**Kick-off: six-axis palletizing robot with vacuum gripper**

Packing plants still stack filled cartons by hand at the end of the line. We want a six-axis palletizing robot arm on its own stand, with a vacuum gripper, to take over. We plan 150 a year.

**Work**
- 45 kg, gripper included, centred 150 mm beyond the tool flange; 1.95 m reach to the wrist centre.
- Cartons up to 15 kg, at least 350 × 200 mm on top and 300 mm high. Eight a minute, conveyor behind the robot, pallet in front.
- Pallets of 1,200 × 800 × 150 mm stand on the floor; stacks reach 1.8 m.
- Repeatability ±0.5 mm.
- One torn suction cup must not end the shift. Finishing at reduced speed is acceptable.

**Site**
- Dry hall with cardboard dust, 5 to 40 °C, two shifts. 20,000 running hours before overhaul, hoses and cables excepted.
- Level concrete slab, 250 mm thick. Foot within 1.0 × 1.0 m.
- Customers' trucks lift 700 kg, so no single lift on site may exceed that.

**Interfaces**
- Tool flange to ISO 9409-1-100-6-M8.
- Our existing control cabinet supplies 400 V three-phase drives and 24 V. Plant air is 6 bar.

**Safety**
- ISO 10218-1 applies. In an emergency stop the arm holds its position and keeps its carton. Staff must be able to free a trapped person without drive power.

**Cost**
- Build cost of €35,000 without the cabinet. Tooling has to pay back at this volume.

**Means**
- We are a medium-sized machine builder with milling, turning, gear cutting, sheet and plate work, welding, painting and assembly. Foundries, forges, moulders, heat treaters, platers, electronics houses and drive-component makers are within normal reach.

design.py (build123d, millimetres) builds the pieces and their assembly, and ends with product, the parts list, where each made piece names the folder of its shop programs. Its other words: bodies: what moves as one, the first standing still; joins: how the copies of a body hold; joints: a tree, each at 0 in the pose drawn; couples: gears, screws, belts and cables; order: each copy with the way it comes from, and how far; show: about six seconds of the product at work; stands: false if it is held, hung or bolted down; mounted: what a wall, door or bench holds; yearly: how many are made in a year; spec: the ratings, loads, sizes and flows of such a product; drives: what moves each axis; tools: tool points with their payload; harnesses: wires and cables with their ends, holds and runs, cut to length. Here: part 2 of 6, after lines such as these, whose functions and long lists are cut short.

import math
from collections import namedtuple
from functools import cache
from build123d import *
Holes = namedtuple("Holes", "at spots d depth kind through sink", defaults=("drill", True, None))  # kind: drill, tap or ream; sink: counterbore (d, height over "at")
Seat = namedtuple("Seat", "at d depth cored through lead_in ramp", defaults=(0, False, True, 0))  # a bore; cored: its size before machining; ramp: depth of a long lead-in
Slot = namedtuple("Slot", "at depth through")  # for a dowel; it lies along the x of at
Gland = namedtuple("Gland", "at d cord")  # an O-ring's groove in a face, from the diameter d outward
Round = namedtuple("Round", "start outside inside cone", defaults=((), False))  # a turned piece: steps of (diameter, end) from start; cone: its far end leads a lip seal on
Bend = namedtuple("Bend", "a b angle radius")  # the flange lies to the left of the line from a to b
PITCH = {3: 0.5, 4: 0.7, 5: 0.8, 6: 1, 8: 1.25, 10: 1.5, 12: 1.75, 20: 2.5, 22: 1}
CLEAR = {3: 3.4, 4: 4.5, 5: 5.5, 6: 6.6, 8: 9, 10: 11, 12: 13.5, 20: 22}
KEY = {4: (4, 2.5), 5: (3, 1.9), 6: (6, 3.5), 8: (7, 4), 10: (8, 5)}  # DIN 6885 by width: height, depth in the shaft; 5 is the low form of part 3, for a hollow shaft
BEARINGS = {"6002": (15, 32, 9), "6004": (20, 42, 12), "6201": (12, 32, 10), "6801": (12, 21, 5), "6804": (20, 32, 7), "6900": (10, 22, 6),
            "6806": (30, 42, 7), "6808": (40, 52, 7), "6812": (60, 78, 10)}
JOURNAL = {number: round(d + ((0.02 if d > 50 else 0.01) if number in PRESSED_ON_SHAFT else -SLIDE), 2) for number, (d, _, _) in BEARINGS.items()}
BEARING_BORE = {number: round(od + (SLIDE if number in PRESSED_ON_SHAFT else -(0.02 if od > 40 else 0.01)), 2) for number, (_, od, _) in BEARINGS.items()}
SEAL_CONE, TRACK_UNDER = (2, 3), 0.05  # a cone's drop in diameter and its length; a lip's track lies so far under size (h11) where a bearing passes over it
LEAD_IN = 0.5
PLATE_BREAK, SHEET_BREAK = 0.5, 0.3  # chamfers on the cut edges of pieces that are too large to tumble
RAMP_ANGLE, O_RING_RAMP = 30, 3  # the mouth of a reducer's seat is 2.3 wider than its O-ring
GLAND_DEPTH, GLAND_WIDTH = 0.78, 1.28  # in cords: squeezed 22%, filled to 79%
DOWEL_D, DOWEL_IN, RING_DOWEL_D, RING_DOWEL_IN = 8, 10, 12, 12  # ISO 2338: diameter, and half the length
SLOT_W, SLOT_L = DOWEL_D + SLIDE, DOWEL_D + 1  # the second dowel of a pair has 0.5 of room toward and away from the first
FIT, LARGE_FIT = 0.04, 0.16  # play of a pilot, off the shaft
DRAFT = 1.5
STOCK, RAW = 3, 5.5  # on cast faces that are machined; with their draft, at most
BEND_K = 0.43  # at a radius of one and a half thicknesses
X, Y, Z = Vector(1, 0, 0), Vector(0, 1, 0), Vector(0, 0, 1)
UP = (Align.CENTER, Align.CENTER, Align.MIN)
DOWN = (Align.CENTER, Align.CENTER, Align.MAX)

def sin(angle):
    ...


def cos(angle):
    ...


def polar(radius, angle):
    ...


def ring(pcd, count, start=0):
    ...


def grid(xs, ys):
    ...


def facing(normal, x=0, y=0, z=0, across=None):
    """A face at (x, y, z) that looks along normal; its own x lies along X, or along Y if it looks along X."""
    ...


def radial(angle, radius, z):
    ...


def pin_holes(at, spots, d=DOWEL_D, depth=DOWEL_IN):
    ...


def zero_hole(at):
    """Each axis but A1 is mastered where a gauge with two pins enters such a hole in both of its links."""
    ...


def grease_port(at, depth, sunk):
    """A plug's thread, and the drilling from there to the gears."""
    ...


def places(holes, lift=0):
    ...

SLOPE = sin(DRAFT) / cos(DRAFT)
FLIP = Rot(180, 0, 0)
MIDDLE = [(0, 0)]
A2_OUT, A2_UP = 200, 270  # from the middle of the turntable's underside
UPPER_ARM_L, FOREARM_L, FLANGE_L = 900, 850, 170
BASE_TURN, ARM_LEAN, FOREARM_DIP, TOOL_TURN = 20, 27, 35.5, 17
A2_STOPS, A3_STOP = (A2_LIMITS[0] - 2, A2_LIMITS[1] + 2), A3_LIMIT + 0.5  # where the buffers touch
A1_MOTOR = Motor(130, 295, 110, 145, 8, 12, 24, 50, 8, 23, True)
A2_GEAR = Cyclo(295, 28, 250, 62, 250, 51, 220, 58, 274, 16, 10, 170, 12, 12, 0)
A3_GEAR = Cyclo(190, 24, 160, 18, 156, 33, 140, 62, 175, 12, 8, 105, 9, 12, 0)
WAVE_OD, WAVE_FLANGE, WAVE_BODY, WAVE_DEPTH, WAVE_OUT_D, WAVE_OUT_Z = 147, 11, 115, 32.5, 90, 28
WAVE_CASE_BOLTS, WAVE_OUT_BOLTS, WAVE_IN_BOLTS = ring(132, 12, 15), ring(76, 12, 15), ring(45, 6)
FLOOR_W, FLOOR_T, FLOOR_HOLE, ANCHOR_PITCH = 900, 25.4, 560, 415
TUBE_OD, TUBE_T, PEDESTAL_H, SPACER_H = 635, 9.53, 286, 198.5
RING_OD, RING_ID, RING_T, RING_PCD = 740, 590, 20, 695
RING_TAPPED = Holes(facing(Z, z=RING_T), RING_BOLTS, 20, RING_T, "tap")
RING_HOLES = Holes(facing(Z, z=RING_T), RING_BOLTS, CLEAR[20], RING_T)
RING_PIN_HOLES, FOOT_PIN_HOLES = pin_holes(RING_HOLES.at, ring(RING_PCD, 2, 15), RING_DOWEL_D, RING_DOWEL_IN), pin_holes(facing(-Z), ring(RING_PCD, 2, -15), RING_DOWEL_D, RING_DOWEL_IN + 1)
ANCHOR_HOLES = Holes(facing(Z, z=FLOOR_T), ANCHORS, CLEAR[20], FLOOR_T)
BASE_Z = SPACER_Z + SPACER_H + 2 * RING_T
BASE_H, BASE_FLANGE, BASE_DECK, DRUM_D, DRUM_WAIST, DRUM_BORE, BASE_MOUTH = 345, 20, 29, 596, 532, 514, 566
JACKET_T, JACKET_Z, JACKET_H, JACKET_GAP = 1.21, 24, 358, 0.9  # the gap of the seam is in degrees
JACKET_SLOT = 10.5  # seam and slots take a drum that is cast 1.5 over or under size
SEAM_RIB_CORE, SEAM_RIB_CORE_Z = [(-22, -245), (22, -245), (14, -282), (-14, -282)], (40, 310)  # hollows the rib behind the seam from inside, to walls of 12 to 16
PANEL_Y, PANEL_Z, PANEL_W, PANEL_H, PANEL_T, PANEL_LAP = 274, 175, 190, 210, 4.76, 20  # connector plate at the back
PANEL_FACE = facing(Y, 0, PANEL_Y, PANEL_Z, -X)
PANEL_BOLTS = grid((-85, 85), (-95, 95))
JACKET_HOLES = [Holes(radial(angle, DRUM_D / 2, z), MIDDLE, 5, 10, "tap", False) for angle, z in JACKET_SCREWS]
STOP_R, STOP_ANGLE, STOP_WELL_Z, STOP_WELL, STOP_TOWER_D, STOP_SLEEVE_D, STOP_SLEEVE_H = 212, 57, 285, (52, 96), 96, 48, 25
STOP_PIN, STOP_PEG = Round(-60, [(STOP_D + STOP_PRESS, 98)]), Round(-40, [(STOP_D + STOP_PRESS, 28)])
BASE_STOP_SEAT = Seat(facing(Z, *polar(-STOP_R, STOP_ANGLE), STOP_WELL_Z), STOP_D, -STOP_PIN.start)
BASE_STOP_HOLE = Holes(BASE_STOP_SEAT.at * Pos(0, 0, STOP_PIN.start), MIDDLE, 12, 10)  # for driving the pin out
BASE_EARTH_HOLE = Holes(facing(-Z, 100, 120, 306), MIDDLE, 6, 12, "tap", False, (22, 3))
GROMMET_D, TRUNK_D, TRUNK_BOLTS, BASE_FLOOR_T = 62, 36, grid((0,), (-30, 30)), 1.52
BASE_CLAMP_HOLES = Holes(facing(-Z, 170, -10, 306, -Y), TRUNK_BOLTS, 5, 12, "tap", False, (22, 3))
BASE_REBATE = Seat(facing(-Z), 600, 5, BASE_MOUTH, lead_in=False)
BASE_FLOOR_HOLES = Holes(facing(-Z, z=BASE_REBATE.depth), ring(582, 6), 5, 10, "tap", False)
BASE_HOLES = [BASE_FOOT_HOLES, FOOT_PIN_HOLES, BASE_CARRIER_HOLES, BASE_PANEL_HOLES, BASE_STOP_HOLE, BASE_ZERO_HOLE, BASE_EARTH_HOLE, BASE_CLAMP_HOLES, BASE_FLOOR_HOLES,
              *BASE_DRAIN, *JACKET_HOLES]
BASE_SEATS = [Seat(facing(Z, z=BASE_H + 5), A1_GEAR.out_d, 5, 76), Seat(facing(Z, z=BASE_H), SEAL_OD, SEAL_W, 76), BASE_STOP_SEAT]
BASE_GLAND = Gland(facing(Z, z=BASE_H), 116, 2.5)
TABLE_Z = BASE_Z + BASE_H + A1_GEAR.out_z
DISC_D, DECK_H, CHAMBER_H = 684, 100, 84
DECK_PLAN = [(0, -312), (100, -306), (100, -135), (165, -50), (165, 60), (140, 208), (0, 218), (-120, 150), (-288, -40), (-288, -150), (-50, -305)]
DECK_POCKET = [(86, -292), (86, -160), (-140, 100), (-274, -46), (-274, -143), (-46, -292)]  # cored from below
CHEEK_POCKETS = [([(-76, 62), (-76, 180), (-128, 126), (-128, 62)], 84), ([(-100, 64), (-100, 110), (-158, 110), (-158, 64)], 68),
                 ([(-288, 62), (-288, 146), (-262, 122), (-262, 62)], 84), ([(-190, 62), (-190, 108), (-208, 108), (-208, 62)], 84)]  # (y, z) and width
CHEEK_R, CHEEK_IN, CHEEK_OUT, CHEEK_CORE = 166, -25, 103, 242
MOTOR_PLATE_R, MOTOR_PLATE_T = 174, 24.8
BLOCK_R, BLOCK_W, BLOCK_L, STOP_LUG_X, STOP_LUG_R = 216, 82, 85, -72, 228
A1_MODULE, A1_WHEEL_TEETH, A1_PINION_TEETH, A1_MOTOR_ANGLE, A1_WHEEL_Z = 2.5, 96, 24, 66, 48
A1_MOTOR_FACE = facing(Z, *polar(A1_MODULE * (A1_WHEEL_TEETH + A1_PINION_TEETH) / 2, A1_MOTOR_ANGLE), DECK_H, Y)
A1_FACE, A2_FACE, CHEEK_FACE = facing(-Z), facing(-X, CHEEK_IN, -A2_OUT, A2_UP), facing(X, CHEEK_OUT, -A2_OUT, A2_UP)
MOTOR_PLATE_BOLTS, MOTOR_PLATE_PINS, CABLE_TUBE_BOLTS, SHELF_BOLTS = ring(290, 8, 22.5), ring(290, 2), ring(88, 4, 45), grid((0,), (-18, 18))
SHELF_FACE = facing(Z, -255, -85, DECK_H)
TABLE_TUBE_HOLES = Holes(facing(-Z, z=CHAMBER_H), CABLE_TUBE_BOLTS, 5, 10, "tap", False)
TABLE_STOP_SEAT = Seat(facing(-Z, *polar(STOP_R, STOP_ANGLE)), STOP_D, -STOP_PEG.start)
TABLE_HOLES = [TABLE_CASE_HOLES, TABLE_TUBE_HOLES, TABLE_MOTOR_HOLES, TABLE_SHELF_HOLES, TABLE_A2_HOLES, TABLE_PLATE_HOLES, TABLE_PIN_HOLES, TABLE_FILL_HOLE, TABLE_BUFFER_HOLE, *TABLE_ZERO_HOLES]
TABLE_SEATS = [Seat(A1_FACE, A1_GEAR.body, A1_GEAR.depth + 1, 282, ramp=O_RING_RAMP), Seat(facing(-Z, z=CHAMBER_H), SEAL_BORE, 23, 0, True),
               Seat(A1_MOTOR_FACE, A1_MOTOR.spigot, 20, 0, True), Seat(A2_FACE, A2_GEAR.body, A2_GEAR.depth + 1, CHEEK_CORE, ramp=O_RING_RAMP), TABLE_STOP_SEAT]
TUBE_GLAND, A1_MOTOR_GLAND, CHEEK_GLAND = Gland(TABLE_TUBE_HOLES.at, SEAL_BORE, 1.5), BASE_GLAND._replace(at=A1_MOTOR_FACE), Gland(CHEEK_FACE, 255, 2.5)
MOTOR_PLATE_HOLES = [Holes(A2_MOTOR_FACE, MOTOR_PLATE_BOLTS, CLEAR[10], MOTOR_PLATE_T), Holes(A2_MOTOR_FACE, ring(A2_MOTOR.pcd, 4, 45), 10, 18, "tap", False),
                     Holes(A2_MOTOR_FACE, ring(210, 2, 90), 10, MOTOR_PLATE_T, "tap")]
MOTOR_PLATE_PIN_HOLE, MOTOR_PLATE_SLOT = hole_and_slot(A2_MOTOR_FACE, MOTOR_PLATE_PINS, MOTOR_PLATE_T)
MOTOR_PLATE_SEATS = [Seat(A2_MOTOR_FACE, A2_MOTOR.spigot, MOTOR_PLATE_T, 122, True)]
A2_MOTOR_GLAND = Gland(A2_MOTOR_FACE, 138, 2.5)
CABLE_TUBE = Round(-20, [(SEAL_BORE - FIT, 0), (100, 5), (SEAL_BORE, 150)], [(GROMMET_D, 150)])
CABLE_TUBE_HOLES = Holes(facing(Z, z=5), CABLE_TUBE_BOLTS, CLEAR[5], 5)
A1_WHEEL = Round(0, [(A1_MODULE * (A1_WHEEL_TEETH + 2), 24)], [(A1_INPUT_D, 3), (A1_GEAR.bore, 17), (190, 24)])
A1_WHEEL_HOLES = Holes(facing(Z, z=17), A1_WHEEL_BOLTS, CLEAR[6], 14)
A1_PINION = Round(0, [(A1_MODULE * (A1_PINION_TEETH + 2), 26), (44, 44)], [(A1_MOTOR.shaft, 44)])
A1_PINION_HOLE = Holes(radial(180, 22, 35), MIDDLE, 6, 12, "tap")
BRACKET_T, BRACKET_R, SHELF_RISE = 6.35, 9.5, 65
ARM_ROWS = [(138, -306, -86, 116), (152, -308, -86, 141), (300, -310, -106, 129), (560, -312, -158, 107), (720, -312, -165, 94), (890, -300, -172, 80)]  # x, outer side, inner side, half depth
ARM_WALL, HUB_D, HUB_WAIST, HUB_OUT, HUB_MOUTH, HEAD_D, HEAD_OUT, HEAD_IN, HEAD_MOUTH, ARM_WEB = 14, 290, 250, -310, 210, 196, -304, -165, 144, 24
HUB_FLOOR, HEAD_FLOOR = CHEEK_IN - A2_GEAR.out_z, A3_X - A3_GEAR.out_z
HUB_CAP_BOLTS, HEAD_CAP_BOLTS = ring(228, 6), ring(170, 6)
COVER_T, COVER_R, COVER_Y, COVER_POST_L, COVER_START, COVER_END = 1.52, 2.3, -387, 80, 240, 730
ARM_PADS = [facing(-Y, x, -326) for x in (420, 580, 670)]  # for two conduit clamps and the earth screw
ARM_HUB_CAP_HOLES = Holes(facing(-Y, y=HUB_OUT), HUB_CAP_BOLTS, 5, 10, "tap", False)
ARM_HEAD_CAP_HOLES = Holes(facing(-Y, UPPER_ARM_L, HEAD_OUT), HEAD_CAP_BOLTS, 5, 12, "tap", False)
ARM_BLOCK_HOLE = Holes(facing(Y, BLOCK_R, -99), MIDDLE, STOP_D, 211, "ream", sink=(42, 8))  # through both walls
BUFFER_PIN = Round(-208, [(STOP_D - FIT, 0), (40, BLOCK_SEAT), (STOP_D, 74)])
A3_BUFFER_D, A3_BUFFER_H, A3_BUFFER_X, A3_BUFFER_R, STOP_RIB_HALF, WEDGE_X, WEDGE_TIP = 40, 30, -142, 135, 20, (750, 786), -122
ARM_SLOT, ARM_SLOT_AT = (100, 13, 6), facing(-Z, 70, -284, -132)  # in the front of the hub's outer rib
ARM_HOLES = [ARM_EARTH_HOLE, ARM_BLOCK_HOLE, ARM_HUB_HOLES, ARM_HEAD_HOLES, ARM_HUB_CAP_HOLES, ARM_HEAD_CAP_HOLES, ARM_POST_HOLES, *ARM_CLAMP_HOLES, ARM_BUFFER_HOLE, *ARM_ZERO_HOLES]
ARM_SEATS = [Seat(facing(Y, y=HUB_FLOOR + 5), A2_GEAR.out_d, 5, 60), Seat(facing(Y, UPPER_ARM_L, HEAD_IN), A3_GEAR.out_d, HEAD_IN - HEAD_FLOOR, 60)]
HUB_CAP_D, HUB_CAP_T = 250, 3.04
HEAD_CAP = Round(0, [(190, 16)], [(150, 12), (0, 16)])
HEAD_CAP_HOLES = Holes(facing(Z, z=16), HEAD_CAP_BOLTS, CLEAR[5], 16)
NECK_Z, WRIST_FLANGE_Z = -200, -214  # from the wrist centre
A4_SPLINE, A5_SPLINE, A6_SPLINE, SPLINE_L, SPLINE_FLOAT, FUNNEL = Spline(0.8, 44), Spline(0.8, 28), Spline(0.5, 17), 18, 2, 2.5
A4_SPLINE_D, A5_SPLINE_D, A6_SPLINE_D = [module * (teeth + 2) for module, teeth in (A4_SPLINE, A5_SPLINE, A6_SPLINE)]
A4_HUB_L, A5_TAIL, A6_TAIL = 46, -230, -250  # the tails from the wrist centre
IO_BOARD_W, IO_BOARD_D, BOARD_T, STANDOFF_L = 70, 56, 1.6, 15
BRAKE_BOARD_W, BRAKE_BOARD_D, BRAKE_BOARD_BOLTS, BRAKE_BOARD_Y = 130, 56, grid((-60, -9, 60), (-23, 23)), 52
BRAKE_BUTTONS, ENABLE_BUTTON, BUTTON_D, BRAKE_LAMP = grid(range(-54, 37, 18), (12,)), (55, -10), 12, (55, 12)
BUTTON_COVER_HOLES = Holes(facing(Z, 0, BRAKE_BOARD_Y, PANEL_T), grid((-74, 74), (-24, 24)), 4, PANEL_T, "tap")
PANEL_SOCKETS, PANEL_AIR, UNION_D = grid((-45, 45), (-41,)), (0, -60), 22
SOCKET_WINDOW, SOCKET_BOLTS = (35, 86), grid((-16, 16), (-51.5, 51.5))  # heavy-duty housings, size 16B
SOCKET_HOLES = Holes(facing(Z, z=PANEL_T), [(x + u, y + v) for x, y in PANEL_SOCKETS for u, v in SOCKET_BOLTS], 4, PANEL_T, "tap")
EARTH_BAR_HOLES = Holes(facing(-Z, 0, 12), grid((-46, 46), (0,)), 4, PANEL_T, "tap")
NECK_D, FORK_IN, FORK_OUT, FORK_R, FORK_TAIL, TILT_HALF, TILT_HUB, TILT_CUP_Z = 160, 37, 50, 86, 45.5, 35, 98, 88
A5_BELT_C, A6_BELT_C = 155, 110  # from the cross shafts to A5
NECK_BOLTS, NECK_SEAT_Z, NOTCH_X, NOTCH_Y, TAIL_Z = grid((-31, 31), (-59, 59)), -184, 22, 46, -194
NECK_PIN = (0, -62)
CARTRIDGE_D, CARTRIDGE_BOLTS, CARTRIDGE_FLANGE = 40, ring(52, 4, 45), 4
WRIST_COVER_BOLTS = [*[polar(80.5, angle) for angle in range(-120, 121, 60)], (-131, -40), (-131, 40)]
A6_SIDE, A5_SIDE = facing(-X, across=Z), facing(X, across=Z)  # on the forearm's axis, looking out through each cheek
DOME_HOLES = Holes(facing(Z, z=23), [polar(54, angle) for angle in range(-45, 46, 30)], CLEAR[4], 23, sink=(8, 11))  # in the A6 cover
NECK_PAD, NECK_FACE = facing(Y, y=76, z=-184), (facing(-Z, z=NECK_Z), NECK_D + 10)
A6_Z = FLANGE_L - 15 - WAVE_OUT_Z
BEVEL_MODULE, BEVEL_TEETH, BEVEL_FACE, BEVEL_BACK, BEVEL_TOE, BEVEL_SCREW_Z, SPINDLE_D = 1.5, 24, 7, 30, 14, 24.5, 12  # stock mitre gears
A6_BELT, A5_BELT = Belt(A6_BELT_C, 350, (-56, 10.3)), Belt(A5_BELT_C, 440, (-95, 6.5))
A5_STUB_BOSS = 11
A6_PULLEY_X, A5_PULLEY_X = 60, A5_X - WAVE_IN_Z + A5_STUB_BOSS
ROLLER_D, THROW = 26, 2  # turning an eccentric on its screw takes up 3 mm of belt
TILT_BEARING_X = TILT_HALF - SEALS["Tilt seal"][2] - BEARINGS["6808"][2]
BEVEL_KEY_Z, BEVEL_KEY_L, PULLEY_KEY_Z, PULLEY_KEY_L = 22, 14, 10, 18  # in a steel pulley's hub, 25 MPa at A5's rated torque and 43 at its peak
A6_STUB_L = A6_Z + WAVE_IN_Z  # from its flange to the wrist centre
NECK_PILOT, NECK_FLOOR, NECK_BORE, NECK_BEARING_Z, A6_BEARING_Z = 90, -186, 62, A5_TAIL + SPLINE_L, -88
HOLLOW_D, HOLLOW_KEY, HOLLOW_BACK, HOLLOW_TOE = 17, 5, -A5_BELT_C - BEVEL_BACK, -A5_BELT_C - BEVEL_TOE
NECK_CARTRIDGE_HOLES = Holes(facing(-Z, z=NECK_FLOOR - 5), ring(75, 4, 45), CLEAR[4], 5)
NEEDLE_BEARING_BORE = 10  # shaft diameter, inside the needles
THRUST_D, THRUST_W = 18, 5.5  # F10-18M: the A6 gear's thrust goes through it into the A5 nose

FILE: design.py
A6_NOSE_RELIEF = (7, A6_TAIL + SPLINE_L, A6_TAIL + SPLINE_L + 9)
A6_NOSE = Round(A6_TAIL, [(A6_SPLINE_D, A6_NOSE_RELIEF[2]), (NEEDLE_BEARING_BORE, HOLLOW_TOE + THRUST_W), (16, -A6_BELT_C - BEVEL_BACK), (SPINDLE_D, A6_BEARING_Z),
                          (JOURNAL["6900"], A6_BEARING_Z + BEARINGS["6900"][2])])
# keyseats: middle and length
SHORT_SPINDLE_KEYS, LONG_SPINDLE_KEYS = [[(BEVEL_KEY_Z, BEVEL_KEY_L), (end + PULLEY_KEY_Z, PULLEY_KEY_L)] for end in (A6_PULLEY_X, A5_PULLEY_X)]
A5_STUB_KEYS = [(A5_STUB_BOSS + PULLEY_KEY_Z, PULLEY_KEY_L)]
A6_STUB_KEYS, A5_NOSE_KEYS, A6_NOSE_KEYS = [[(apex - BEVEL_KEY_Z, BEVEL_KEY_L)] for apex in (A6_STUB_L, -A5_BELT_C, -A6_BELT_C)]
WRIST_FLANGE = Round(WRIST_FLANGE_Z, [(NECK_D, NECK_Z), (NECK_PILOT - LARGE_FIT, NECK_Z + 4)], [(WAVE_OUT_D, WRIST_FLANGE_Z + 2), (56, NECK_Z + 4)])
WRIST_FLANGE_HOLES = [Holes(facing(Z, z=NECK_Z - 6), WAVE_OUT_BOLTS, CLEAR[5], 6, sink=(9.5, 11)), Holes(facing(Z, z=NECK_Z), NECK_BOLTS, 8, 14, "tap")]
WRIST_FLANGE_PIN_HOLE, WRIST_FLANGE_ZERO_HOLE = pin_holes(facing(Z, *NECK_PIN, NECK_Z), MIDDLE), zero_hole(facing(-Y, 0, -NECK_D / 2, NECK_Z - 7))
# tool side: ISO 9409-1-100-6-M8
TOOL_D, TOOL_PILOT, TOOL_BOLTS, TOOL_PIN = 125, 63, ring(100, 6), [polar(50, 90)]
TOOL_FLANGE = Round(-17, [(TOOL_D, 0)], [(WAVE_OUT_D, -15), (47, -12), (0, -6), (TOOL_PILOT, 0)])
TOOL_FLANGE_HOLES = [Holes(facing(Z, z=-9), WAVE_OUT_BOLTS, CLEAR[5], 6, sink=(9.5, 9)), Holes(facing(Z), TOOL_BOLTS, 8, 17, "tap"), Holes(facing(Z), TOOL_PIN, 8, 10, "ream", False)]
TOOL_ZERO_HOLE = zero_hole(facing(-Y, 0, -TOOL_D / 2, -8))

# ---------------------------------------------------------------- gripper: z out of the tool flange, y up
ADAPTER_L, BACK_T, BACK_W, BACK_LOW, CARRIER_Y, CARRIER_T, GUARD_T, POST_L = 60, 12.7, 330, -100, 53, 9.53, 4.76, 35
PLATE_W, PLATE_BACK, PLATE_FRONT, CUP_D, CUP_H, CUP_HOLE, PORT_H, PORT_R, CUP_PORT = 340, 80, 277, 50, 44, 53, 9, 23, 17
ADAPTER = Round(-5, [(TOOL_PILOT - FIT, 0), (TOOL_D, 14), (80, ADAPTER_L)], [(25, ADAPTER_L)])
ADAPTER_BOLTS, BEAM_W, BEAM_D, BEAM_H, BEAM_BOLTS = ring(58, 4, 45), 200, 25.4, 31.75, (-85, -45, 45, 85)
ADAPTER_HOLES = [Holes(facing(-Z), TOOL_BOLTS, CLEAR[8], 14), Holes(facing(Z, z=ADAPTER_L), ADAPTER_BOLTS, 8, 19, "tap", False)]
ADAPTER_SLOT = Slot(facing(-Z, *TOOL_PIN[0], across=Y), 14, True)  # the pilot centres the gripper, and the flange's dowel only clocks it
BACK_Z = ADAPTER_L + BACK_T
BEAM_Y, BEAM_Z = CARRIER_Y - BEAM_H / 2, BACK_Z + BEAM_D / 2
BEAM_TOP_BOLTS = grid((-65, -25, 25, 65), (BEAM_Z,))
BEAM_HOLES = [Holes(facing(Z, z=BEAM_D / 2 - 8), grid(BEAM_BOLTS, (0,)), CLEAR[8], BEAM_D - 8, sink=(14, 8)),
              Holes(facing(Y, y=BEAM_H / 2), [(x, 0) for x, _ in BEAM_TOP_BOLTS], 8, 20, "tap", False)]
# on the level plates: (x, z); on the upright ones: (x, y). The lips of the rear lower cups land 12 mm inside the edge of a carton that lies against the apron
TOP_CUPS, LOW_CUPS, APRON_CUPS = grid((-138, 0, 138), (114,)) + grid((-76, 76), (236,)), grid((-134, 0, 134), (150, 244)), grid((-132, 132), (-48,))
TOP_STAR, LOW_STAR, APRON_STAR = (0, 201), (-67, 197), (0, -60)
TOP_POSTS, LOW_POSTS, APRON_POSTS = grid((-125, 125), (264,)) + grid((-70, 70), (112,)), grid((-85, 85), (264,)) + grid((-155, 155), (182,)), grid((-85, 85), (-88,)) + grid((-52, 52), (-10,))
SWITCH_BOX, SWITCH_AT, SWITCH_BOLTS = (72, 54, 82), (104, 77), [(115, 38), (133, 38)]
BACK_CLAMPS = [facing(-Z, 80, -45, ADAPTER_L, Y), facing(-Z, -112, -30, ADAPTER_L, Vector(*polar(1, 40)))]
BACK_WINDOW, LOW_WINDOW, WINDOW_D = (-113, 38), (114, 93), 18  # ways for the vacuum tubes
KEY_HOLES = LOW_POSTS[3:]  # in the top plate, over the screw of a lower post
MAT_T = 1  # of rubber under the bottom plate, against sliding
# a light sensor hangs under the top plate and another under the carrier plate; each looks for its carton through a hole. On the top plate x runs the other way
EYE_W, EYE_L, EYE_H, EYE_LENS, EYE_HOLE, EYE_BOLTS = 12, 30, 16, [(0, 9)], 7, grid((0,), (-10, 0))
TOP_EYE, LOW_EYE = Pos(161, 255), Pos(-161, 255)

# ---------------------------------------------------------------- where the links stand
FLOOR = Rot(0, 0, BASE_TURN)
BASE = Pos(0, 0, BASE_Z) * FLOOR
TABLE = Pos(0, 0, TABLE_Z)
ARM_WAY, FOREARM_WAY, TOOL_WAY = Vector(0, -sin(ARM_LEAN), cos(ARM_LEAN)), Vector(0, -cos(FOREARM_DIP), -sin(FOREARM_DIP)), Vector(sin(TOOL_TURN), -cos(TOOL_TURN), 0)
SHOULDER = Vector(0, -A2_OUT, TABLE_Z + A2_UP)
ELBOW = SHOULDER + ARM_WAY * UPPER_ARM_L
CENTRE = ELBOW + FOREARM_WAY * FOREARM_L
A5_WAY = TOOL_WAY.cross(FOREARM_WAY).normalized()
ARM = facing(ARM_WAY.cross(X), *SHOULDER, ARM_WAY)
FORE = facing(FOREARM_WAY, *ELBOW)
WRIST = facing(FOREARM_WAY, *CENTRE, A5_WAY)
TILT = facing(TOOL_WAY, *CENTRE, A5_WAY)
TOOL = facing(TOOL_WAY, *(CENTRE + TOOL_WAY * FLANGE_L), Z.cross(TOOL_WAY))
A3_POSE, A4_POSE, A5_POSE = ARM_WAY.get_angle(FOREARM_WAY), A5_WAY.get_angle(X), TOOL_WAY.get_angle(FOREARM_WAY)
A6_POSE = 135  # the gripper's lines lie once round the flange at work, five eighths of a turn more at 360, and three eighths the other way at -360

WRIST_CARTRIDGES = [A6_SIDE, A6_SIDE * Pos(-A6_BELT_C, 0), A5_SIDE * Pos(-A5_BELT_C, 0)]  # A6 idler, A6 cross shaft, A5 cross shaft
OUTSIDE = Pos(0, 0, FORK_OUT)
TILT_BOLTS, TILT_SINK, TILT_SINK_X = [spot for spot in WAVE_OUT_BOLTS if spot[0] < 30], 10.5, 9
WRIST_COVER_HOLES = [Holes(side * OUTSIDE, WRIST_COVER_BOLTS, 4, 8.5, "tap", False) for side in (A6_SIDE, A5_SIDE)]
WRIST_PAD_HOLES = Holes(NECK_PAD, grid((-9, 9), (0,)), 6, 13, "tap", False)
WRIST_FILL_HOLE, WRIST_DRAIN_HOLE = [Holes(facing(Y * side, y=58 * side, z=-140), MIDDLE, 10, 34, "tap", sink=(18, 12)) for side in (1, -1)]
WRIST_DOME_HOLES = WRIST_COVER_HOLES[0]._replace(spots=DOME_HOLES.spots)
WRIST_PIN_HOLE, WRIST_ZERO_HOLE = pin_holes(facing(-Z, *NECK_PIN, NECK_Z), MIDDLE, depth=DOWEL_IN + 1), zero_hole(facing(-Y, 44.5, -FORK_R))
WRIST_ECCENTRICS = [side * OUTSIDE * Pos(*belt.roller) for side, belt in ((A6_SIDE, A6_BELT), (A5_SIDE, A5_BELT))]
WRIST_ECCENTRIC_HOLES = [Holes(WRIST_ECCENTRICS[0], [(-THROW, 0)], 5, FORK_OUT - FORK_IN, "tap"), Holes(WRIST_ECCENTRICS[1], [(-THROW, 0)], 5, 12, "tap", False)]
ACCESS_HOLES = Holes(Rot(-A5_POSE, 0, 0) * A6_SIDE * OUTSIDE, TILT_BOLTS, TILT_SINK, FORK_OUT - FORK_IN)  # the tilting body's screws go in through these, which are then capped
WRIST_HOLES = [*WRIST_COVER_HOLES, *[Holes(place * OUTSIDE, CARTRIDGE_BOLTS, 4, 8.5, "tap", False) for place in WRIST_CARTRIDGES],
               Holes(A5_SIDE * OUTSIDE, WAVE_CASE_BOLTS, 5, FORK_OUT - FORK_IN, "tap"),
               ACCESS_HOLES, Holes(facing(-Z, z=NECK_Z), NECK_BOLTS, CLEAR[8], NECK_SEAT_Z - NECK_Z), WRIST_PAD_HOLES, WRIST_FILL_HOLE]
WRIST_SEATS = [Seat(A6_SIDE * OUTSIDE, CARTRIDGE_D, 14, 0, True, False), *[Seat(place * OUTSIDE, CARTRIDGE_D, 38, 0, True) for place in WRIST_CARTRIDGES[1:]],
               Seat(A5_SIDE * OUTSIDE, WAVE_BODY, 14, 0, True), Seat(NECK_FACE[0], NECK_PILOT, NECK_FLOOR - NECK_Z, 58), Seat(facing(-Z, z=NECK_FLOOR), NECK_BORE, 5, 58, lead_in=False),
               Seat(facing(-Z, z=A6_BEARING_Z), BEARING_BORE["6900"], BEARINGS["6900"][2] + 0.1), Seat(facing(-Z, z=A6_BEARING_Z), 19, 7.5, lead_in=False)]
NECK_FLOOR_HOLES = Holes(facing(-Z, z=NECK_FLOOR), NECK_CARTRIDGE_HOLES.spots, 4, 8.5, "tap", False)
NECK_GLAND, CARTRIDGE_GLANDS = Gland(NECK_FLOOR_HOLES.at, NECK_BORE, 1.5), [Gland(place * OUTSIDE, CARTRIDGE_D, 1.5) for place in WRIST_CARTRIDGES[1:]]
TILT_OUT_HOLES = Holes(A6_SIDE * Pos(0, 0, TILT_SINK_X), TILT_BOLTS, CLEAR[5], TILT_HALF + TILT_SINK_X - 2, sink=(TILT_SINK, TILT_HALF - TILT_SINK_X))
TILT_HOLES = [TILT_OUT_HOLES, Holes(facing(Z, z=A6_Z), WAVE_CASE_BOLTS, 5, 10.5, "tap", False)]
TILT_PORTS, TILT_ZERO_HOLE = [grease_port(facing(Y * side, 12, 47 * side), 25, 3) for side in (1, -1)], zero_hole(facing(-Y, 27, -TILT_HUB / 2))
TILT_SEATS = [Seat(A5_SIDE * Pos(0, 0, TILT_HALF), WAVE_OUT_D, 2), Seat(A6_SIDE * Pos(0, 0, TILT_HALF), BEARING_BORE["6808"], TILT_HALF - TILT_BEARING_X),
              Seat(A6_SIDE * Pos(0, 0, TILT_BEARING_X), 47, 45, lead_in=False),
              Seat(facing(Z, z=A6_Z), WAVE_BODY, 33, 48), Seat(facing(Z, z=A6_Z - 33), 58, 20), Seat(facing(Z, z=A6_Z - 53), BEARING_BORE["6004"], 64)]


# ================================================================ features
def revolved(outline, at=Location(), mode=Mode.ADD):
    """Revolves an outline of (diameter, z) or (diameter, z, corner radius) about the z axis of at."""
    with BuildSketch(Plane(at * Plane.XZ.location)) as half:
        add(rounded([(d / 2, *rest) for d, *rest in outline]))
    revolve(half.sketch, Axis(at.position, Plane(at).z_dir), mode=mode)


def rounded(corners, radius=0):
    """A polygon of (x, y) or (x, y, corner radius)."""
    if sum(a[0] * b[1] - a[1] * b[0] for a, b in zip(corners, [*corners[1:], corners[0]])) < 0:
        corners = corners[::-1]
    with BuildSketch() as shape:
        Polygon(*[corner[:2] for corner in corners], align=None)
        for x, y, *own in corners:
            if size := own[0] if own else radius:
                fillet(shape.vertices().sort_by_distance((x, y))[0], size)
    return shape.sketch


def slab(sketch, height, at=Location(), mode=Mode.ADD, taper=0):
    extrude(at * sketch, height, dir=Plane(at).z_dir, taper=taper, mode=mode)


def rods(where, d, start, end, mode=Mode.ADD):
    with Locations(*[place * Pos(0, 0, start) for place in where]):
        Cylinder(d / 2, end - start, align=UP, mode=mode)


def block(xs, ys, zs, mode=Mode.ADD):
    with Locations((sum(xs) / 2, sum(ys) / 2, sum(zs) / 2)):
        Box(*[abs(b - a) for a, b in (xs, ys, zs)], mode=mode)


def hexagon(across, start, end, mode=Mode.ADD):
    with BuildSketch() as outline:
        RegularPolygon(across / 2, 6, major_radius=False)
    slab(outline.sketch, end - start, Pos(0, 0, start), mode)


def face_off(at, d, height=20):
    rods([at], d, 0, height, Mode.SUBTRACT)


def draft_end(at, d):
    """Trims the stock on a round face that the parting, y = 0 of at, runs across."""
    with BuildPart() as waste:
        slab(rounded([*[(y, RAW - 0.75 * SLOPE * abs(y)) for y in (-d, 0, d)], (d, 20), (-d, 20)]), 2 * d, facing(X, -d))
        rods([Location()], d, 0, 19, Mode.INTERSECT)
    add(at * waste.part, mode=Mode.SUBTRACT)


def core_print(d, face, length):
    """The end of a round core's outline, beyond a face of the casting."""
    return [(d, face + math.copysign(RAW, length)), (d - 4, face + length), (0, face + length + math.copysign(d / 5, length))]


def drill_depth(holes):
    """Drill size, and the depth of its full diameter."""
    under, beyond = {"tap": (PITCH.get(holes.d), 2 * PITCH.get(holes.d, 0)), "ream": (0.2 if holes.d <= 13 else 0.5, 1), "drill": (0, 0)}[holes.kind]
    return round(holes.d - under + 0.01, 1), holes.depth + beyond


def drill(*groups):
    for holes in groups:
        rods(places(holes), holes.d, -holes.depth, 0.5, Mode.SUBTRACT)
        if holes.sink:
            rods(places(holes), holes.sink[0], 0, holes.sink[1], Mode.SUBTRACT)
        if not holes.through:
            d, depth = drill_depth(holes)
            rods(places(holes), d, -depth, 0, Mode.SUBTRACT)
            with Locations(*places(holes, -depth)):
                Cone(0, d / 2, 0.3 * d, align=DOWN, mode=Mode.SUBTRACT)


def bore(*seats):
    for seat in seats:
        mouth = seat.d + 2 * (seat.ramp * sin(RAMP_ANGLE) / cos(RAMP_ANGLE) or LEAD_IN * seat.lead_in)
        revolved([(0, -seat.depth), (seat.d, -seat.depth), (seat.d, -(seat.ramp or LEAD_IN)), (mouth, 0), (mouth, 0.5), (0, 0.5)], seat.at, Mode.SUBTRACT)


def dowel_slot(slot):
    with BuildSketch() as outline:
        SlotOverall(SLOT_L, SLOT_W)
    slab(outline.sketch, slot.depth, slot.at * FLIP, Mode.SUBTRACT)


def groove(*glands):
    for at, d, cord in glands:
        slab(pierced(disc(d + 2 * GLAND_WIDTH * cord), (MIDDLE, d)), GLAND_DEPTH * cord, at * FLIP, Mode.SUBTRACT)


def contour(piece, inside=False):
    """The outside or the bore of a turned piece as (diameter, z), with a lead-in on each edge."""
    steps, sign = (piece.inside or [(0, piece.outside[-1][1])], -1) if inside else (piece.outside, 1)
    walls = [piece.outside[end][0] - (piece.inside[end][0] if piece.inside else 0) for end in (0, -1)]
    points, start = [], piece.start
    for k, (d, end) in enumerate(steps):
        rises = [sign * (d - steps[k - 1][0]) if k else walls[0] / 2, sign * (d - steps[k + 1][0]) if k + 1 < len(steps) else walls[1] / 2]
        first, last = [d > 0 and rise > 3 * LEAD_IN for rise in rises]
        edge = d - 2 * sign * LEAD_IN
        points += ([(edge, start), (d, start + LEAD_IN)] if first else [(d, start)]) + ([(d, end - LEAD_IN), (edge, end)] if last else [(d, end)])
        start = end
    if piece.cone and not inside:
        points[-2:] = [(d, end - SEAL_CONE[1]), (d - SEAL_CONE[0], end)]
    return points


def turn(piece):
    revolved(contour(piece) + contour(piece, True)[::-1])


def neck_down(d, start, end):
    slab(pierced(disc(d + 6), (MIDDLE, d)), end - start, Pos(0, 0, start), Mode.SUBTRACT)


def keyseat(shaft, width, length, z):
    with BuildSketch() as slot:
        SlotOverall(length, width, rotation=90)
    slab(slot.sketch, width, radial(0, shaft / 2 - KEY[width][1], z), Mode.SUBTRACT)


def keyway_top(shaft, width):
    return shaft / 2 + KEY[width][0] - KEY[width][1] + 0.3


def keyway(shaft, width, start, end):
    block((0, keyway_top(shaft, width)), (-width / 2, width / 2), (start, end), Mode.SUBTRACT)


def gap_edge(module, teeth, radius, backlash=0):
    """The angle from the middle of a tooth gap to its involute flank, 20 degrees; the backlash is in modules."""
    rolled = [math.tan(a) - a for a in (math.acos(min(module * teeth / 2 * cos(20) / radius, 1)), math.radians(20))]
    return math.degrees((math.pi / 2 + backlash) / teeth + rolled[0] - rolled[1])


def cut_teeth(module, teeth, width, start=0):
    """Involute teeth, with a tooth on x and a backlash of 0.08 module."""
    pitch = module * teeth / 2
    base, root, tip = pitch * cos(20), pitch - 1.25 * module, pitch + 1.15 * module

    def flank(radius, side):
        return polar(radius, side * gap_edge(module, teeth, radius, 0.08))

    low = max(base, root + 0.3 * module)
    with BuildSketch() as gap:
        with BuildLine():
            Polyline(flank(low, 1), flank(root, 0.8), flank(root, -0.8), flank(low, -1))
            for side in (1, -1):
                ThreePointArc(flank(low, side), flank(pitch, side), flank(tip, side))
            Line(flank(tip, 1), flank(tip, -1))
        make_face()
    with BuildSketch() as gaps:
        with PolarLocations(0, teeth, start_angle=180 / teeth):
            add(gap.sketch)
    slab(gaps.sketch, width, Pos(0, 0, start), Mode.SUBTRACT)


def spline_hole(module, teeth):
    """The corners of a broached spline; each flank is two straight lines"""
    radii = [module * (teeth / 2 + height) for height in (-0.7, 0.2, 1.2)]
    return [polar(radius, 360 * (k + 0.5) / teeth + side * gap_edge(module, teeth, radius)) for k in range(teeth) for side in (-1, 1) for radius in radii[::side]]


def pierced(outline, *groups):
    """A flat outline with groups of (spots, diameter) cut from it."""
    with BuildSketch() as flat:
        add(outline)
        for spots, d in groups:
            with Locations(*spots):
                Circle(d / 2, mode=Mode.SUBTRACT)
    return flat.sketch


def disc(d):
    with BuildSketch() as outline:
        Circle(d / 2)
    return outline.sketch


def oblong(xs, ys, radius):
    return rounded([(xs[0], ys[0]), (xs[1], ys[0]), (xs[1], ys[1]), (xs[0], ys[1])], radius)


def centred(width, depth, radius):
    return oblong((-width / 2, width / 2), (-depth / 2, depth / 2), radius)


def moved(at, spots):
    return [tuple((at * Pos(x, y)).position)[:2] for x, y in spots]


def plate(flat, thickness, bends=(), broken=0):
    """A flat blank, with its flanges folded; broken: a chamfer on both edges of its outline."""
    with BuildPart() as sheet:
        slab(flat, thickness)
        if broken:
            chamfer([edge for face in sheet.faces().filter_by(Plane.XY) for edge in face.outer_wire().edges()], broken)
        blank = sheet.part
        for bend in bends:
            along = (Vector(*bend.b) - Vector(*bend.a)).normalized()
            out = Z.cross(along)
            allowance = math.radians(abs(bend.angle)) * (bend.radius + BEND_K * thickness)
            start = Vector(*bend.a) - out * allowance / 2
            hinge = Axis(start + Z * (thickness + bend.radius if bend.angle > 0 else -bend.radius), along * math.copysign(1, bend.angle))
            flange = split(blank, Plane(start + out * allowance, z_dir=out), mode=Mode.PRIVATE)
            split(bisect_by=Plane(start, z_dir=-out))
            root = sheet.faces().sort_by(Axis(start, out))[-1]
            revolve(root, hinge, abs(bend.angle))
            add(flange.translate(-out * allowance).rotate(hinge, abs(bend.angle)))
    return sheet.part


def beam(rows, edge, wall=0, mode=Mode.ADD):
    """A cast beam along x through rows of (x, y0, y1, half depth), drafted from z = 0."""
    sections = []
    for x, y0, y1, half in rows:
        y0, y1, half = y0 + wall, y1 - wall, half - wall
        lean = half * SLOPE
        outline = [(y1, 0, 0), (y1 - lean, half), (y0 + lean, half), (y0, 0, 0), (y0 + lean, -half), (y1 - lean, -half)]
        sections.append(facing(X, x) * rounded(outline, edge))
    loft(sections, ruled=True, mode=mode)


def bosses(where, d, start, end, mode=Mode.ADD):
    with Locations(*[place * Pos(0, 0, start) for place in where]):
        Cone(d / 2 + (end - start) * 2 * SLOPE, d / 2, end - start, align=UP, mode=mode)


# ================================================================ pedestal and base
def floor_plate_flat():
    return pierced(centred(FLOOR_W, FLOOR_W, 10), (MIDDLE, FLOOR_HOLE))


def make_floor_plate():
    with BuildPart() as floor:
        slab(floor_plate_flat(), FLOOR_T)
        chamfer(floor.faces().sort_by(Axis.Z)[-1].outer_wire().edges(), PLATE_BREAK)
        drill(ANCHOR_HOLES)
    return floor.part


def tube(d, wall, start, end):
    with BuildPart() as length:
        slab(pierced(disc(d), (MIDDLE, d - 2 * wall)), end - start, Pos(0, 0, start))
    return length.part


def make_pedestal_tube():
    return tube(TUBE_OD, TUBE_T, 0, PEDESTAL_H)


def make_spacer_tube():
    return tube(TUBE_OD, TUBE_T, 0, SPACER_H)


def ring_flat():
    return pierced(disc(RING_OD), (MIDDLE, RING_ID))


def flange_ring(holes, pins):
    with BuildPart() as flange:
        add(plate(ring_flat(), RING_T, broken=PLATE_BREAK))
        drill(holes, pins)
    return flange.part


def make_pedestal_ring():
    return flange_ring(RING_TAPPED, RING_PIN_HOLES)


def make_spacer_foot_ring():
    return flange_ring(RING_HOLES, FOOT_PIN_HOLES)


def base_casting():
    with BuildPart() as casting:
        revolved([(0, -STOCK), (RING_OD, -STOCK), (RING_OD, 22, 3), (DRUM_D, 23), (DRUM_D, 56, 3), (DRUM_WAIST, 80, 10), (DRUM_WAIST, 282, 10),
                  (DRUM_D, 305, 3), (DRUM_D, 334, 3), (290, 343, 4), (280, BASE_H + 5 + STOCK), (0, BASE_H + 5 + STOCK)])
        slab(rounded([(-30, -262), (30, -262), (22, -DRUM_D / 2 - 2), (-22, -DRUM_D / 2 - 2)]), 270, Pos(0, 0, 45))  # rib behind the jacket's seam
        revolved([(DRUM_D, 30), (RING_OD, 30), (RING_OD, 330), (DRUM_D, 330)], mode=Mode.SUBTRACT)
        slab(centred(PANEL_W + 8, PANEL_H + 8, 8), 42, PANEL_FACE * Pos(0, 0, -40))
        revolved([(0, 0), (STOP_WELL[0], 0, 4), (STOP_WELL[1], BASE_H - STOP_WELL_Z), (0, BASE_H - STOP_WELL_Z)], BASE_STOP_SEAT.at, Mode.SUBTRACT)
    return casting.part


def base_core():
    roof = BASE_H - BASE_DECK - 2
    with BuildPart() as core:
        revolved([(0, -50), (BASE_MOUTH - 6, -50), (BASE_MOUTH, -STOCK), (BASE_MOUTH, 48, 8), (DRUM_BORE, 72, 12), (DRUM_BORE, 289, 12), (554, 305, 4), (554, roof, 4), (76, roof),
                  *core_print(76, BASE_H + 2, 50)])
        slab(centred(PANEL_W - 2 * PANEL_LAP, PANEL_H - 2 * PANEL_LAP, 6), 70, PANEL_FACE * Pos(0, 0, -60))
        slab(centred(PANEL_W + 20, PANEL_H + 12, 8), 26, PANEL_FACE)
        slab(rounded(SEAM_RIB_CORE, 6), SEAM_RIB_CORE_Z[1] - SEAM_RIB_CORE_Z[0], Pos(0, 0, SEAM_RIB_CORE_Z[0]))
        foot = STOP_PIN.start - BASE_STOP_HOLE.depth
        revolved([(0, foot), (STOP_TOWER_D - 26, foot, 8), (STOP_TOWER_D, 0), (STOP_TOWER_D + 14, 40), (0, 40)], BASE_STOP_SEAT.at, Mode.SUBTRACT)
        slab(oblong((-75, 0), (-24, 24), 0), 30 - foot, BASE_STOP_SEAT.at * Pos(0, 0, foot + 10) * Rot(0, 0, STOP_ANGLE), Mode.SUBTRACT)  # web to the drum
        bosses([BASE_EARTH_HOLE.at, *places(BASE_CLAMP_HOLES)], 18, -12, 2, Mode.SUBTRACT)
    return core.part


def make_base():
    with BuildPart() as base:
        add(base_casting())
        add(base_core(), mode=Mode.SUBTRACT)
        face_off(facing(-Z), RING_OD + 10)
        face_off(facing(Z, z=BASE_H + 5), 300)
        bore(*BASE_SEATS, BASE_REBATE)
        groove(BASE_GLAND)
        drill(*BASE_HOLES)
    return base.part


def base_floor_flat():
    return pierced(disc(BASE_REBATE.d - 3), (BASE_FLOOR_HOLES.spots, CLEAR[5]))


def make_base_floor():
    return plate(base_floor_flat(), BASE_FLOOR_T)


JACKET_WINDOW, JACKET_WINDOW_Z = 42, (PANEL_Z - PANEL_H / 2 - 4, PANEL_Z + PANEL_H / 2 + 4)  # degrees; from and to


def jacket_slot():
    with BuildSketch() as slot:
        SlotOverall(JACKET_SLOT, CLEAR[5])
    return slot.sketch


def make_base_jacket():
    def shell(start, sweep, low, high, reach, mode):
        section = Rot(0, 0, start) * Plane.XZ.location * oblong((DRUM_D / 2 - reach, DRUM_D / 2 + JACKET_T + reach), (low, high), 0)
        revolve(section, Axis.Z, sweep, mode=mode)

    slot = plate(jacket_slot(), 6)
    with BuildPart() as jacket:
        shell(JACKET_GAP / 2 - 90, 360 - JACKET_GAP, JACKET_Z, JACKET_Z + JACKET_H, 0, Mode.ADD)
        shell(90 - JACKET_WINDOW / 2, JACKET_WINDOW, *JACKET_WINDOW_Z, 1, Mode.SUBTRACT)
        inside, outside = jacket.faces().sort_by(SortBy.AREA)[-2:]
        # window and seam; the rims lie against the base's flange and under the turntable
        chamfer([*inside.inner_wires()[0].edges(), *outside.inner_wires()[0].edges(), *outside.outer_wire().edges().filter_by(Axis.Z)], SHEET_BREAK)
        with Locations(*[holes.at * Pos(0, 0, -2) for holes in JACKET_HOLES]):
            add(slot, mode=Mode.SUBTRACT)
    return jacket.part


def connector_plate_flat():
    board = Pos(0, BRAKE_BOARD_Y)
    with BuildSketch() as flat:
        add(pierced(centred(PANEL_W, PANEL_H, 6), (PANEL_BOLTS, CLEAR[5]), (moved(board, BRAKE_BOARD_BOLTS), CLEAR[3]), (moved(board, [BRAKE_LAMP]), 5), ([PANEL_AIR], UNION_D + 0.3)))
        with Locations(*PANEL_SOCKETS):
            RectangleRounded(*SOCKET_WINDOW, 2, mode=Mode.SUBTRACT)
        with Locations(*moved(board, [*BRAKE_BUTTONS, ENABLE_BUTTON])):
            Circle(BUTTON_D / 2 + 0.5, mode=Mode.SUBTRACT)
    return flat.sketch


def make_connector_plate():
    with BuildPart() as panel:
        slab(connector_plate_flat(), PANEL_T)
        drill(SOCKET_HOLES, BUTTON_COVER_HOLES, EARTH_BAR_HOLES)
    return panel.part

def make_brake_board():
    return plate(pierced(centred(BRAKE_BOARD_W, BRAKE_BOARD_D, 0), (BRAKE_BOARD_BOLTS, 3.2)), BOARD_T)


# ================================================================ turntable and shoulder
def beside_block(lean, side, radius, behind=0):
    """A point of the cheek's outline at the face of the buffer block, or so far behind it, when the arm leans so far."""
    across = side * (BLOCK_W / 2 + behind)
    return -radius * sin(lean) - across * cos(lean), radius * cos(lean) - across * sin(lean)


def stop_lugs():
    """The front lug is a buttress down to the deck."""
    back, front = A2_STOPS
    with BuildSketch() as lugs:
        add(rounded([beside_block(back, -1, *corner) for corner in ((140, 0), (STOP_LUG_R, 0), (STOP_LUG_R, 26), (105, 92))], 5))
        add(rounded([*[beside_block(front, 1, *corner) for corner in ((140, 0), (STOP_LUG_R, 0), (STOP_LUG_R, 22))], (-98, 50 - A2_UP), (-92, 92 - A2_UP), (-50, 92 - A2_UP), (-50, -130)], 5))
        Circle(A2_GEAR.od / 2 + 7, mode=Mode.SUBTRACT)
    return lugs.sketch


def turntable_casting():
    with BuildSketch() as cheek:
        Circle(CHEEK_R)
        add(rounded([(-104, -100), (-104, 60 - A2_UP), (140, 60 - A2_UP), (140, -60)]))
        fillet(cheek.vertices().filter_by_position(Axis.Y, -140, -70), 25)
    with BuildPart() as casting:
        slab(rounded(DECK_PLAN, 20), DECK_H + STOCK - 10, Pos(0, 0, 10), taper=DRAFT)
        fillet(casting.edges().group_by(Axis.Z)[-1], 4)
        revolved([(0, -STOCK), (356, -STOCK), (364, 2), (DISC_D, 2), (DISC_D, 16, 4), (0, 28)])
        revolved([(0, 10), (354, 10), (352, 40, 6), (0, 46)])
        rods([TABLE_STOP_SEAT.at], 52, -10, STOCK)
        parting = facing(X, 0, -A2_OUT, A2_UP)
        extrude(parting * cheek.sketch, CHEEK_OUT + STOCK, taper=DRAFT)
        extrude(parting * cheek.sketch, CHEEK_IN - STOCK, taper=DRAFT)
        extrude(parting * stop_lugs(), STOP_LUG_X)
    return casting.part


def turntable_cores():
    with BuildPart() as chamber:
        revolved([(0, -10), (282, -10), (282, 50), (262, 58), (262, CHAMBER_H - 2, 6), (0, CHAMBER_H - 2)])
        revolved([(0, -58), (80, -58, 6), (80, -30), (114, -24), (114, CHAMBER_H - 2 - DECK_H), (0, CHAMBER_H - 2 - DECK_H)], A1_MOTOR_FACE)
        slab(pierced(rounded(DECK_POCKET, 12), (MIDDLE, 370)), CHAMBER_H + 10, Pos(0, 0, -10))
        revolve(Rot(0, 0, 165) * Plane.XZ.location * oblong((120, 172), (54, CHAMBER_H), 8), Axis.Z, 132)
        for outline, width in CHEEK_POCKETS:
            slab(rounded(outline, 8), width, facing(X, -4))
    with BuildPart() as barrel:
        revolved([(0, RAW), (CHEEK_CORE, RAW), (CHEEK_CORE, -68), (290, -76, 6), (290, -92, 6), (CHEEK_CORE, -100),
                  (CHEEK_CORE, CHEEK_IN - CHEEK_OUT - RAW), (0, CHEEK_IN - CHEEK_OUT - RAW)], A2_FACE)
    return [chamber.part, barrel.part]


A1_PAD, SHELF_PAD, TUBE_PAD_D = (146, 146, 9), (80, 76, 9), 106


def make_turntable():
    with BuildPart() as table:
        add(turntable_casting())
        for core in turntable_cores():
            add(core, mode=Mode.SUBTRACT)
        face_off(A1_FACE, DISC_D)
        face_off(TABLE_TUBE_HOLES.at, TUBE_PAD_D, 4)
        face_off(A2_FACE, A2_GEAR.od + 5, 6)
        face_off(CHEEK_FACE, 2 * MOTOR_PLATE_R + 4, 6)
        slab(centred(*A1_PAD), 10, A1_MOTOR_FACE, Mode.SUBTRACT)
        slab(centred(*SHELF_PAD), 10, SHELF_FACE, Mode.SUBTRACT)
        bore(*TABLE_SEATS)
        groove(TUBE_GLAND, A1_MOTOR_GLAND, CHEEK_GLAND)
        drill(*TABLE_HOLES)
    return table.part


def motor_plate_flat():
    with BuildSketch() as flat:
        Circle(MOTOR_PLATE_R)
        add(oblong((-200, 200), (-300, DECK_H + 14 - A2_UP), 0), mode=Mode.SUBTRACT)
        Circle(MOTOR_PLATE_SEATS[0].cored / 2, mode=Mode.SUBTRACT)
    return flat.sketch


def make_motor_plate():
    with BuildPart() as cover:
        add(plate(motor_plate_flat(), MOTOR_PLATE_T, broken=PLATE_BREAK))
        bore(*MOTOR_PLATE_SEATS)
        groove(A2_MOTOR_GLAND)
        drill(*MOTOR_PLATE_HOLES, MOTOR_PLATE_PIN_HOLE)
        dowel_slot(MOTOR_PLATE_SLOT)
    return cover.part


def turned_piece(piece, *holes):
    with BuildPart() as work:
        turn(piece)
        drill(*holes)
    return work.part


def make_cable_tube():
    return turned_piece(CABLE_TUBE, CABLE_TUBE_HOLES)


def make_stop_pin():
    return turned_piece(STOP_PIN)


def make_stop_peg():
    return turned_piece(STOP_PEG)


def make_a1_wheel():
    with BuildPart() as wheel:
        turn(A1_WHEEL)
        drill(A1_WHEEL_HOLES)
        cut_teeth(A1_MODULE, A1_WHEEL_TEETH, A1_WHEEL.outside[0][1])
    return wheel.part


def make_a1_pinion():
    with BuildPart() as pinion:
        turn(A1_PINION)
        keyway(A1_MOTOR.shaft, A1_MOTOR.key, 0, A1_PINION.outside[-1][1])
        drill(A1_PINION_HOLE)
        cut_teeth(A1_MODULE, A1_PINION_TEETH, A1_PINION.outside[0][1])
    return pinion.part


def on_flange(bend, thickness, x, y):
    """Where the spot (x, y) on the top of a flat blank lies once its flange is folded."""
    along = (Vector(*bend.b) - Vector(*bend.a)).normalized()
    allowance = math.radians(abs(bend.angle)) * (bend.radius + BEND_K * thickness)
    hinge = facing(Z, *bend.a, thickness + bend.radius if bend.angle > 0 else -bend.radius, along) * Pos(0, -allowance / 2)
    return hinge * Rot(bend.angle, 0, 0) * Pos(0, -allowance) * hinge.inverse() * Pos(x, y, thickness)


SHELF_BEND, SHELF_CLAMP = Bend((-62, -48), (-140, -48), SHELF_RISE, BRACKET_R), (-101, -115)


def conduit_shelf_flat():
    outline = rounded([(20, 32), (-140, 32), (-140, -135), (-62, -135), (-62, -32), (20, -32)], 6)
    return pierced(outline, (SHELF_BOLTS, CLEAR[8]))


SHELF_CLAMP_HOLES = Holes(on_flange(SHELF_BEND, BRACKET_T, *SHELF_CLAMP) * Rot(0, 0, -90), TRUNK_BOLTS, 5, BRACKET_T, "tap")


def make_conduit_shelf():
    with BuildPart() as shelf:
        add(plate(conduit_shelf_flat(), BRACKET_T, [SHELF_BEND]))
        drill(SHELF_CLAMP_HOLES)
    return shelf.part


# ================================================================ upper arm
HUB, HEAD = facing(Y), facing(Y, UPPER_ARM_L)
# face, diameter, cored hole
ARM_FACES = [(ARM_SEATS[0].at, HUB_D + 4, 60), (ARM_SEATS[1].at, 180, 60), (ARM_HUB_CAP_HOLES.at, HUB_D + 4, HUB_MOUTH), (ARM_HEAD_CAP_HOLES.at, HEAD_D + 4, HEAD_MOUTH)]


def stop_wedge():
    with BuildPart() as wedge:
        extrude(oblong(WEDGE_X, (HEAD_IN - 12, WEDGE_TIP), 4), 80, both=True, taper=DRAFT)
        for side in (-1, 1):
            flank = Pos(UPPER_ARM_L, 0) * Rot(0, -side * A3_STOP, 0) * facing(Z * side, z=side * (STOP_RIB_HALF + A3_BUFFER_H))
            split(bisect_by=Plane(flank))
    return wedge.part


def upper_arm_casting():
    inner, outer = HUB_FLOOR + 5 + RAW, HUB_OUT - RAW
    with BuildPart() as casting:
        beam(ARM_ROWS, 12)
        beam([(0, -290, -96, 118), (150, -290, -96, 112)], 8)
        for sides in ((-305, -268), (-108, -87)):  # ribs from the hub's rims to the beam
            beam([(0, *sides, 143), (165, *sides, 138)], 5)
        revolved([(0, outer), (HUB_D - 24, outer), (HUB_D, outer + 12, 5), (HUB_D, -268, 5), (HUB_WAIST, -262, 6), (HUB_WAIST, -112, 6), (HUB_D, -106, 5),
                  (HUB_D, inner - 12, 5), (HUB_D - 24, inner), (0, inner)], HUB)
        revolved([(0, HEAD_OUT - RAW), (HEAD_D - 18, HEAD_OUT - RAW), (HEAD_D, HEAD_OUT + 2), (HEAD_D, -192, 8), (170, -184, 5), (170, HEAD_IN + RAW), (0, HEAD_IN + RAW)], HEAD)
        for at, d, _ in ARM_FACES:
            draft_end(at, d)
        for (x, y, _), half in zip(map(spot, ARM_PADS), (24, 24, 10)):
            extrude(oblong((x - half, x + half), (y - STOCK - 1, y + 28), 4), 40, both=True, taper=DRAFT)
        for turn_by in (-25, 35):  # pads on the head
            slab(centred(30, 52, 5), 24, Pos(UPPER_ARM_L, -250) * Rot(0, turn_by, 0) * facing(X, 82, across=Z), taper=8)
        add(stop_wedge())
        slab(centred(*ARM_SLOT), 14, ARM_SLOT_AT, Mode.SUBTRACT, taper=-3)
    return casting.part


def upper_arm_core():
    with BuildPart() as core:
        beam([(60, -286, -100, 100), (160, -286, -100, 108), (190, -308, -91, 137), *ARM_ROWS[2:-1], (790, -306, -200, 84), (860, -302, -206, 76)], 10, ARM_WALL)
        head_seat = [(60, HEAD_FLOOR + STOCK), (A3_GEAR.out_d - 2 * STOCK, HEAD_FLOOR + STOCK, 3), *core_print(A3_GEAR.out_d - 2 * STOCK, HEAD_IN, 50)]
        for at, floor, outer, mouth, belly, seat in ((HUB, HUB_FLOOR, HUB_OUT, HUB_MOUTH, 224, core_print(60, HUB_FLOOR + 5, 50)), (HEAD, HEAD_FLOOR, HEAD_OUT, HEAD_MOUTH, 168, head_seat)):
            web = floor - ARM_WEB - 2
            revolved([*core_print(mouth, outer, -60)[::-1], (mouth, outer + 22), (belly, outer + 30, 5), (belly, web, 8), (60, web), *seat], at)
        bosses([ARM_BLOCK_HOLE.at * FLIP], 64, 0, 22, Mode.SUBTRACT)
    return core.part


def make_upper_arm():
    with BuildPart() as arm:
        add(upper_arm_casting())
        add(upper_arm_core(), mode=Mode.SUBTRACT)
        for at, d, _ in ARM_FACES:
            face_off(at, d)
        for pad in ARM_PADS:
            face_off(pad, 100)
        bore(*ARM_SEATS)
        drill(*ARM_HOLES)
    return arm.part


def make_buffer_pin():
    return turned_piece(BUFFER_PIN)


def hub_cap_flat():
    return pierced(disc(HUB_CAP_D), (HUB_CAP_BOLTS, CLEAR[5]))


def make_hub_cap():
    return plate(hub_cap_flat(), HUB_CAP_T)


def make_head_cap():
    return turned_piece(HEAD_CAP, HEAD_CAP_HOLES)


COVER_HALF, COVER_LEG, COVER_NOSE = (131, 89), 76, 38  # half widths at start and end; the legs run on toward the hub
COVER_BENDS = [Bend((COVER_START, COVER_HALF[0]), (COVER_END, COVER_HALF[1]), 90, COVER_R), Bend((COVER_END, -COVER_HALF[1]), (COVER_START, -COVER_HALF[0]), 90, COVER_R)]
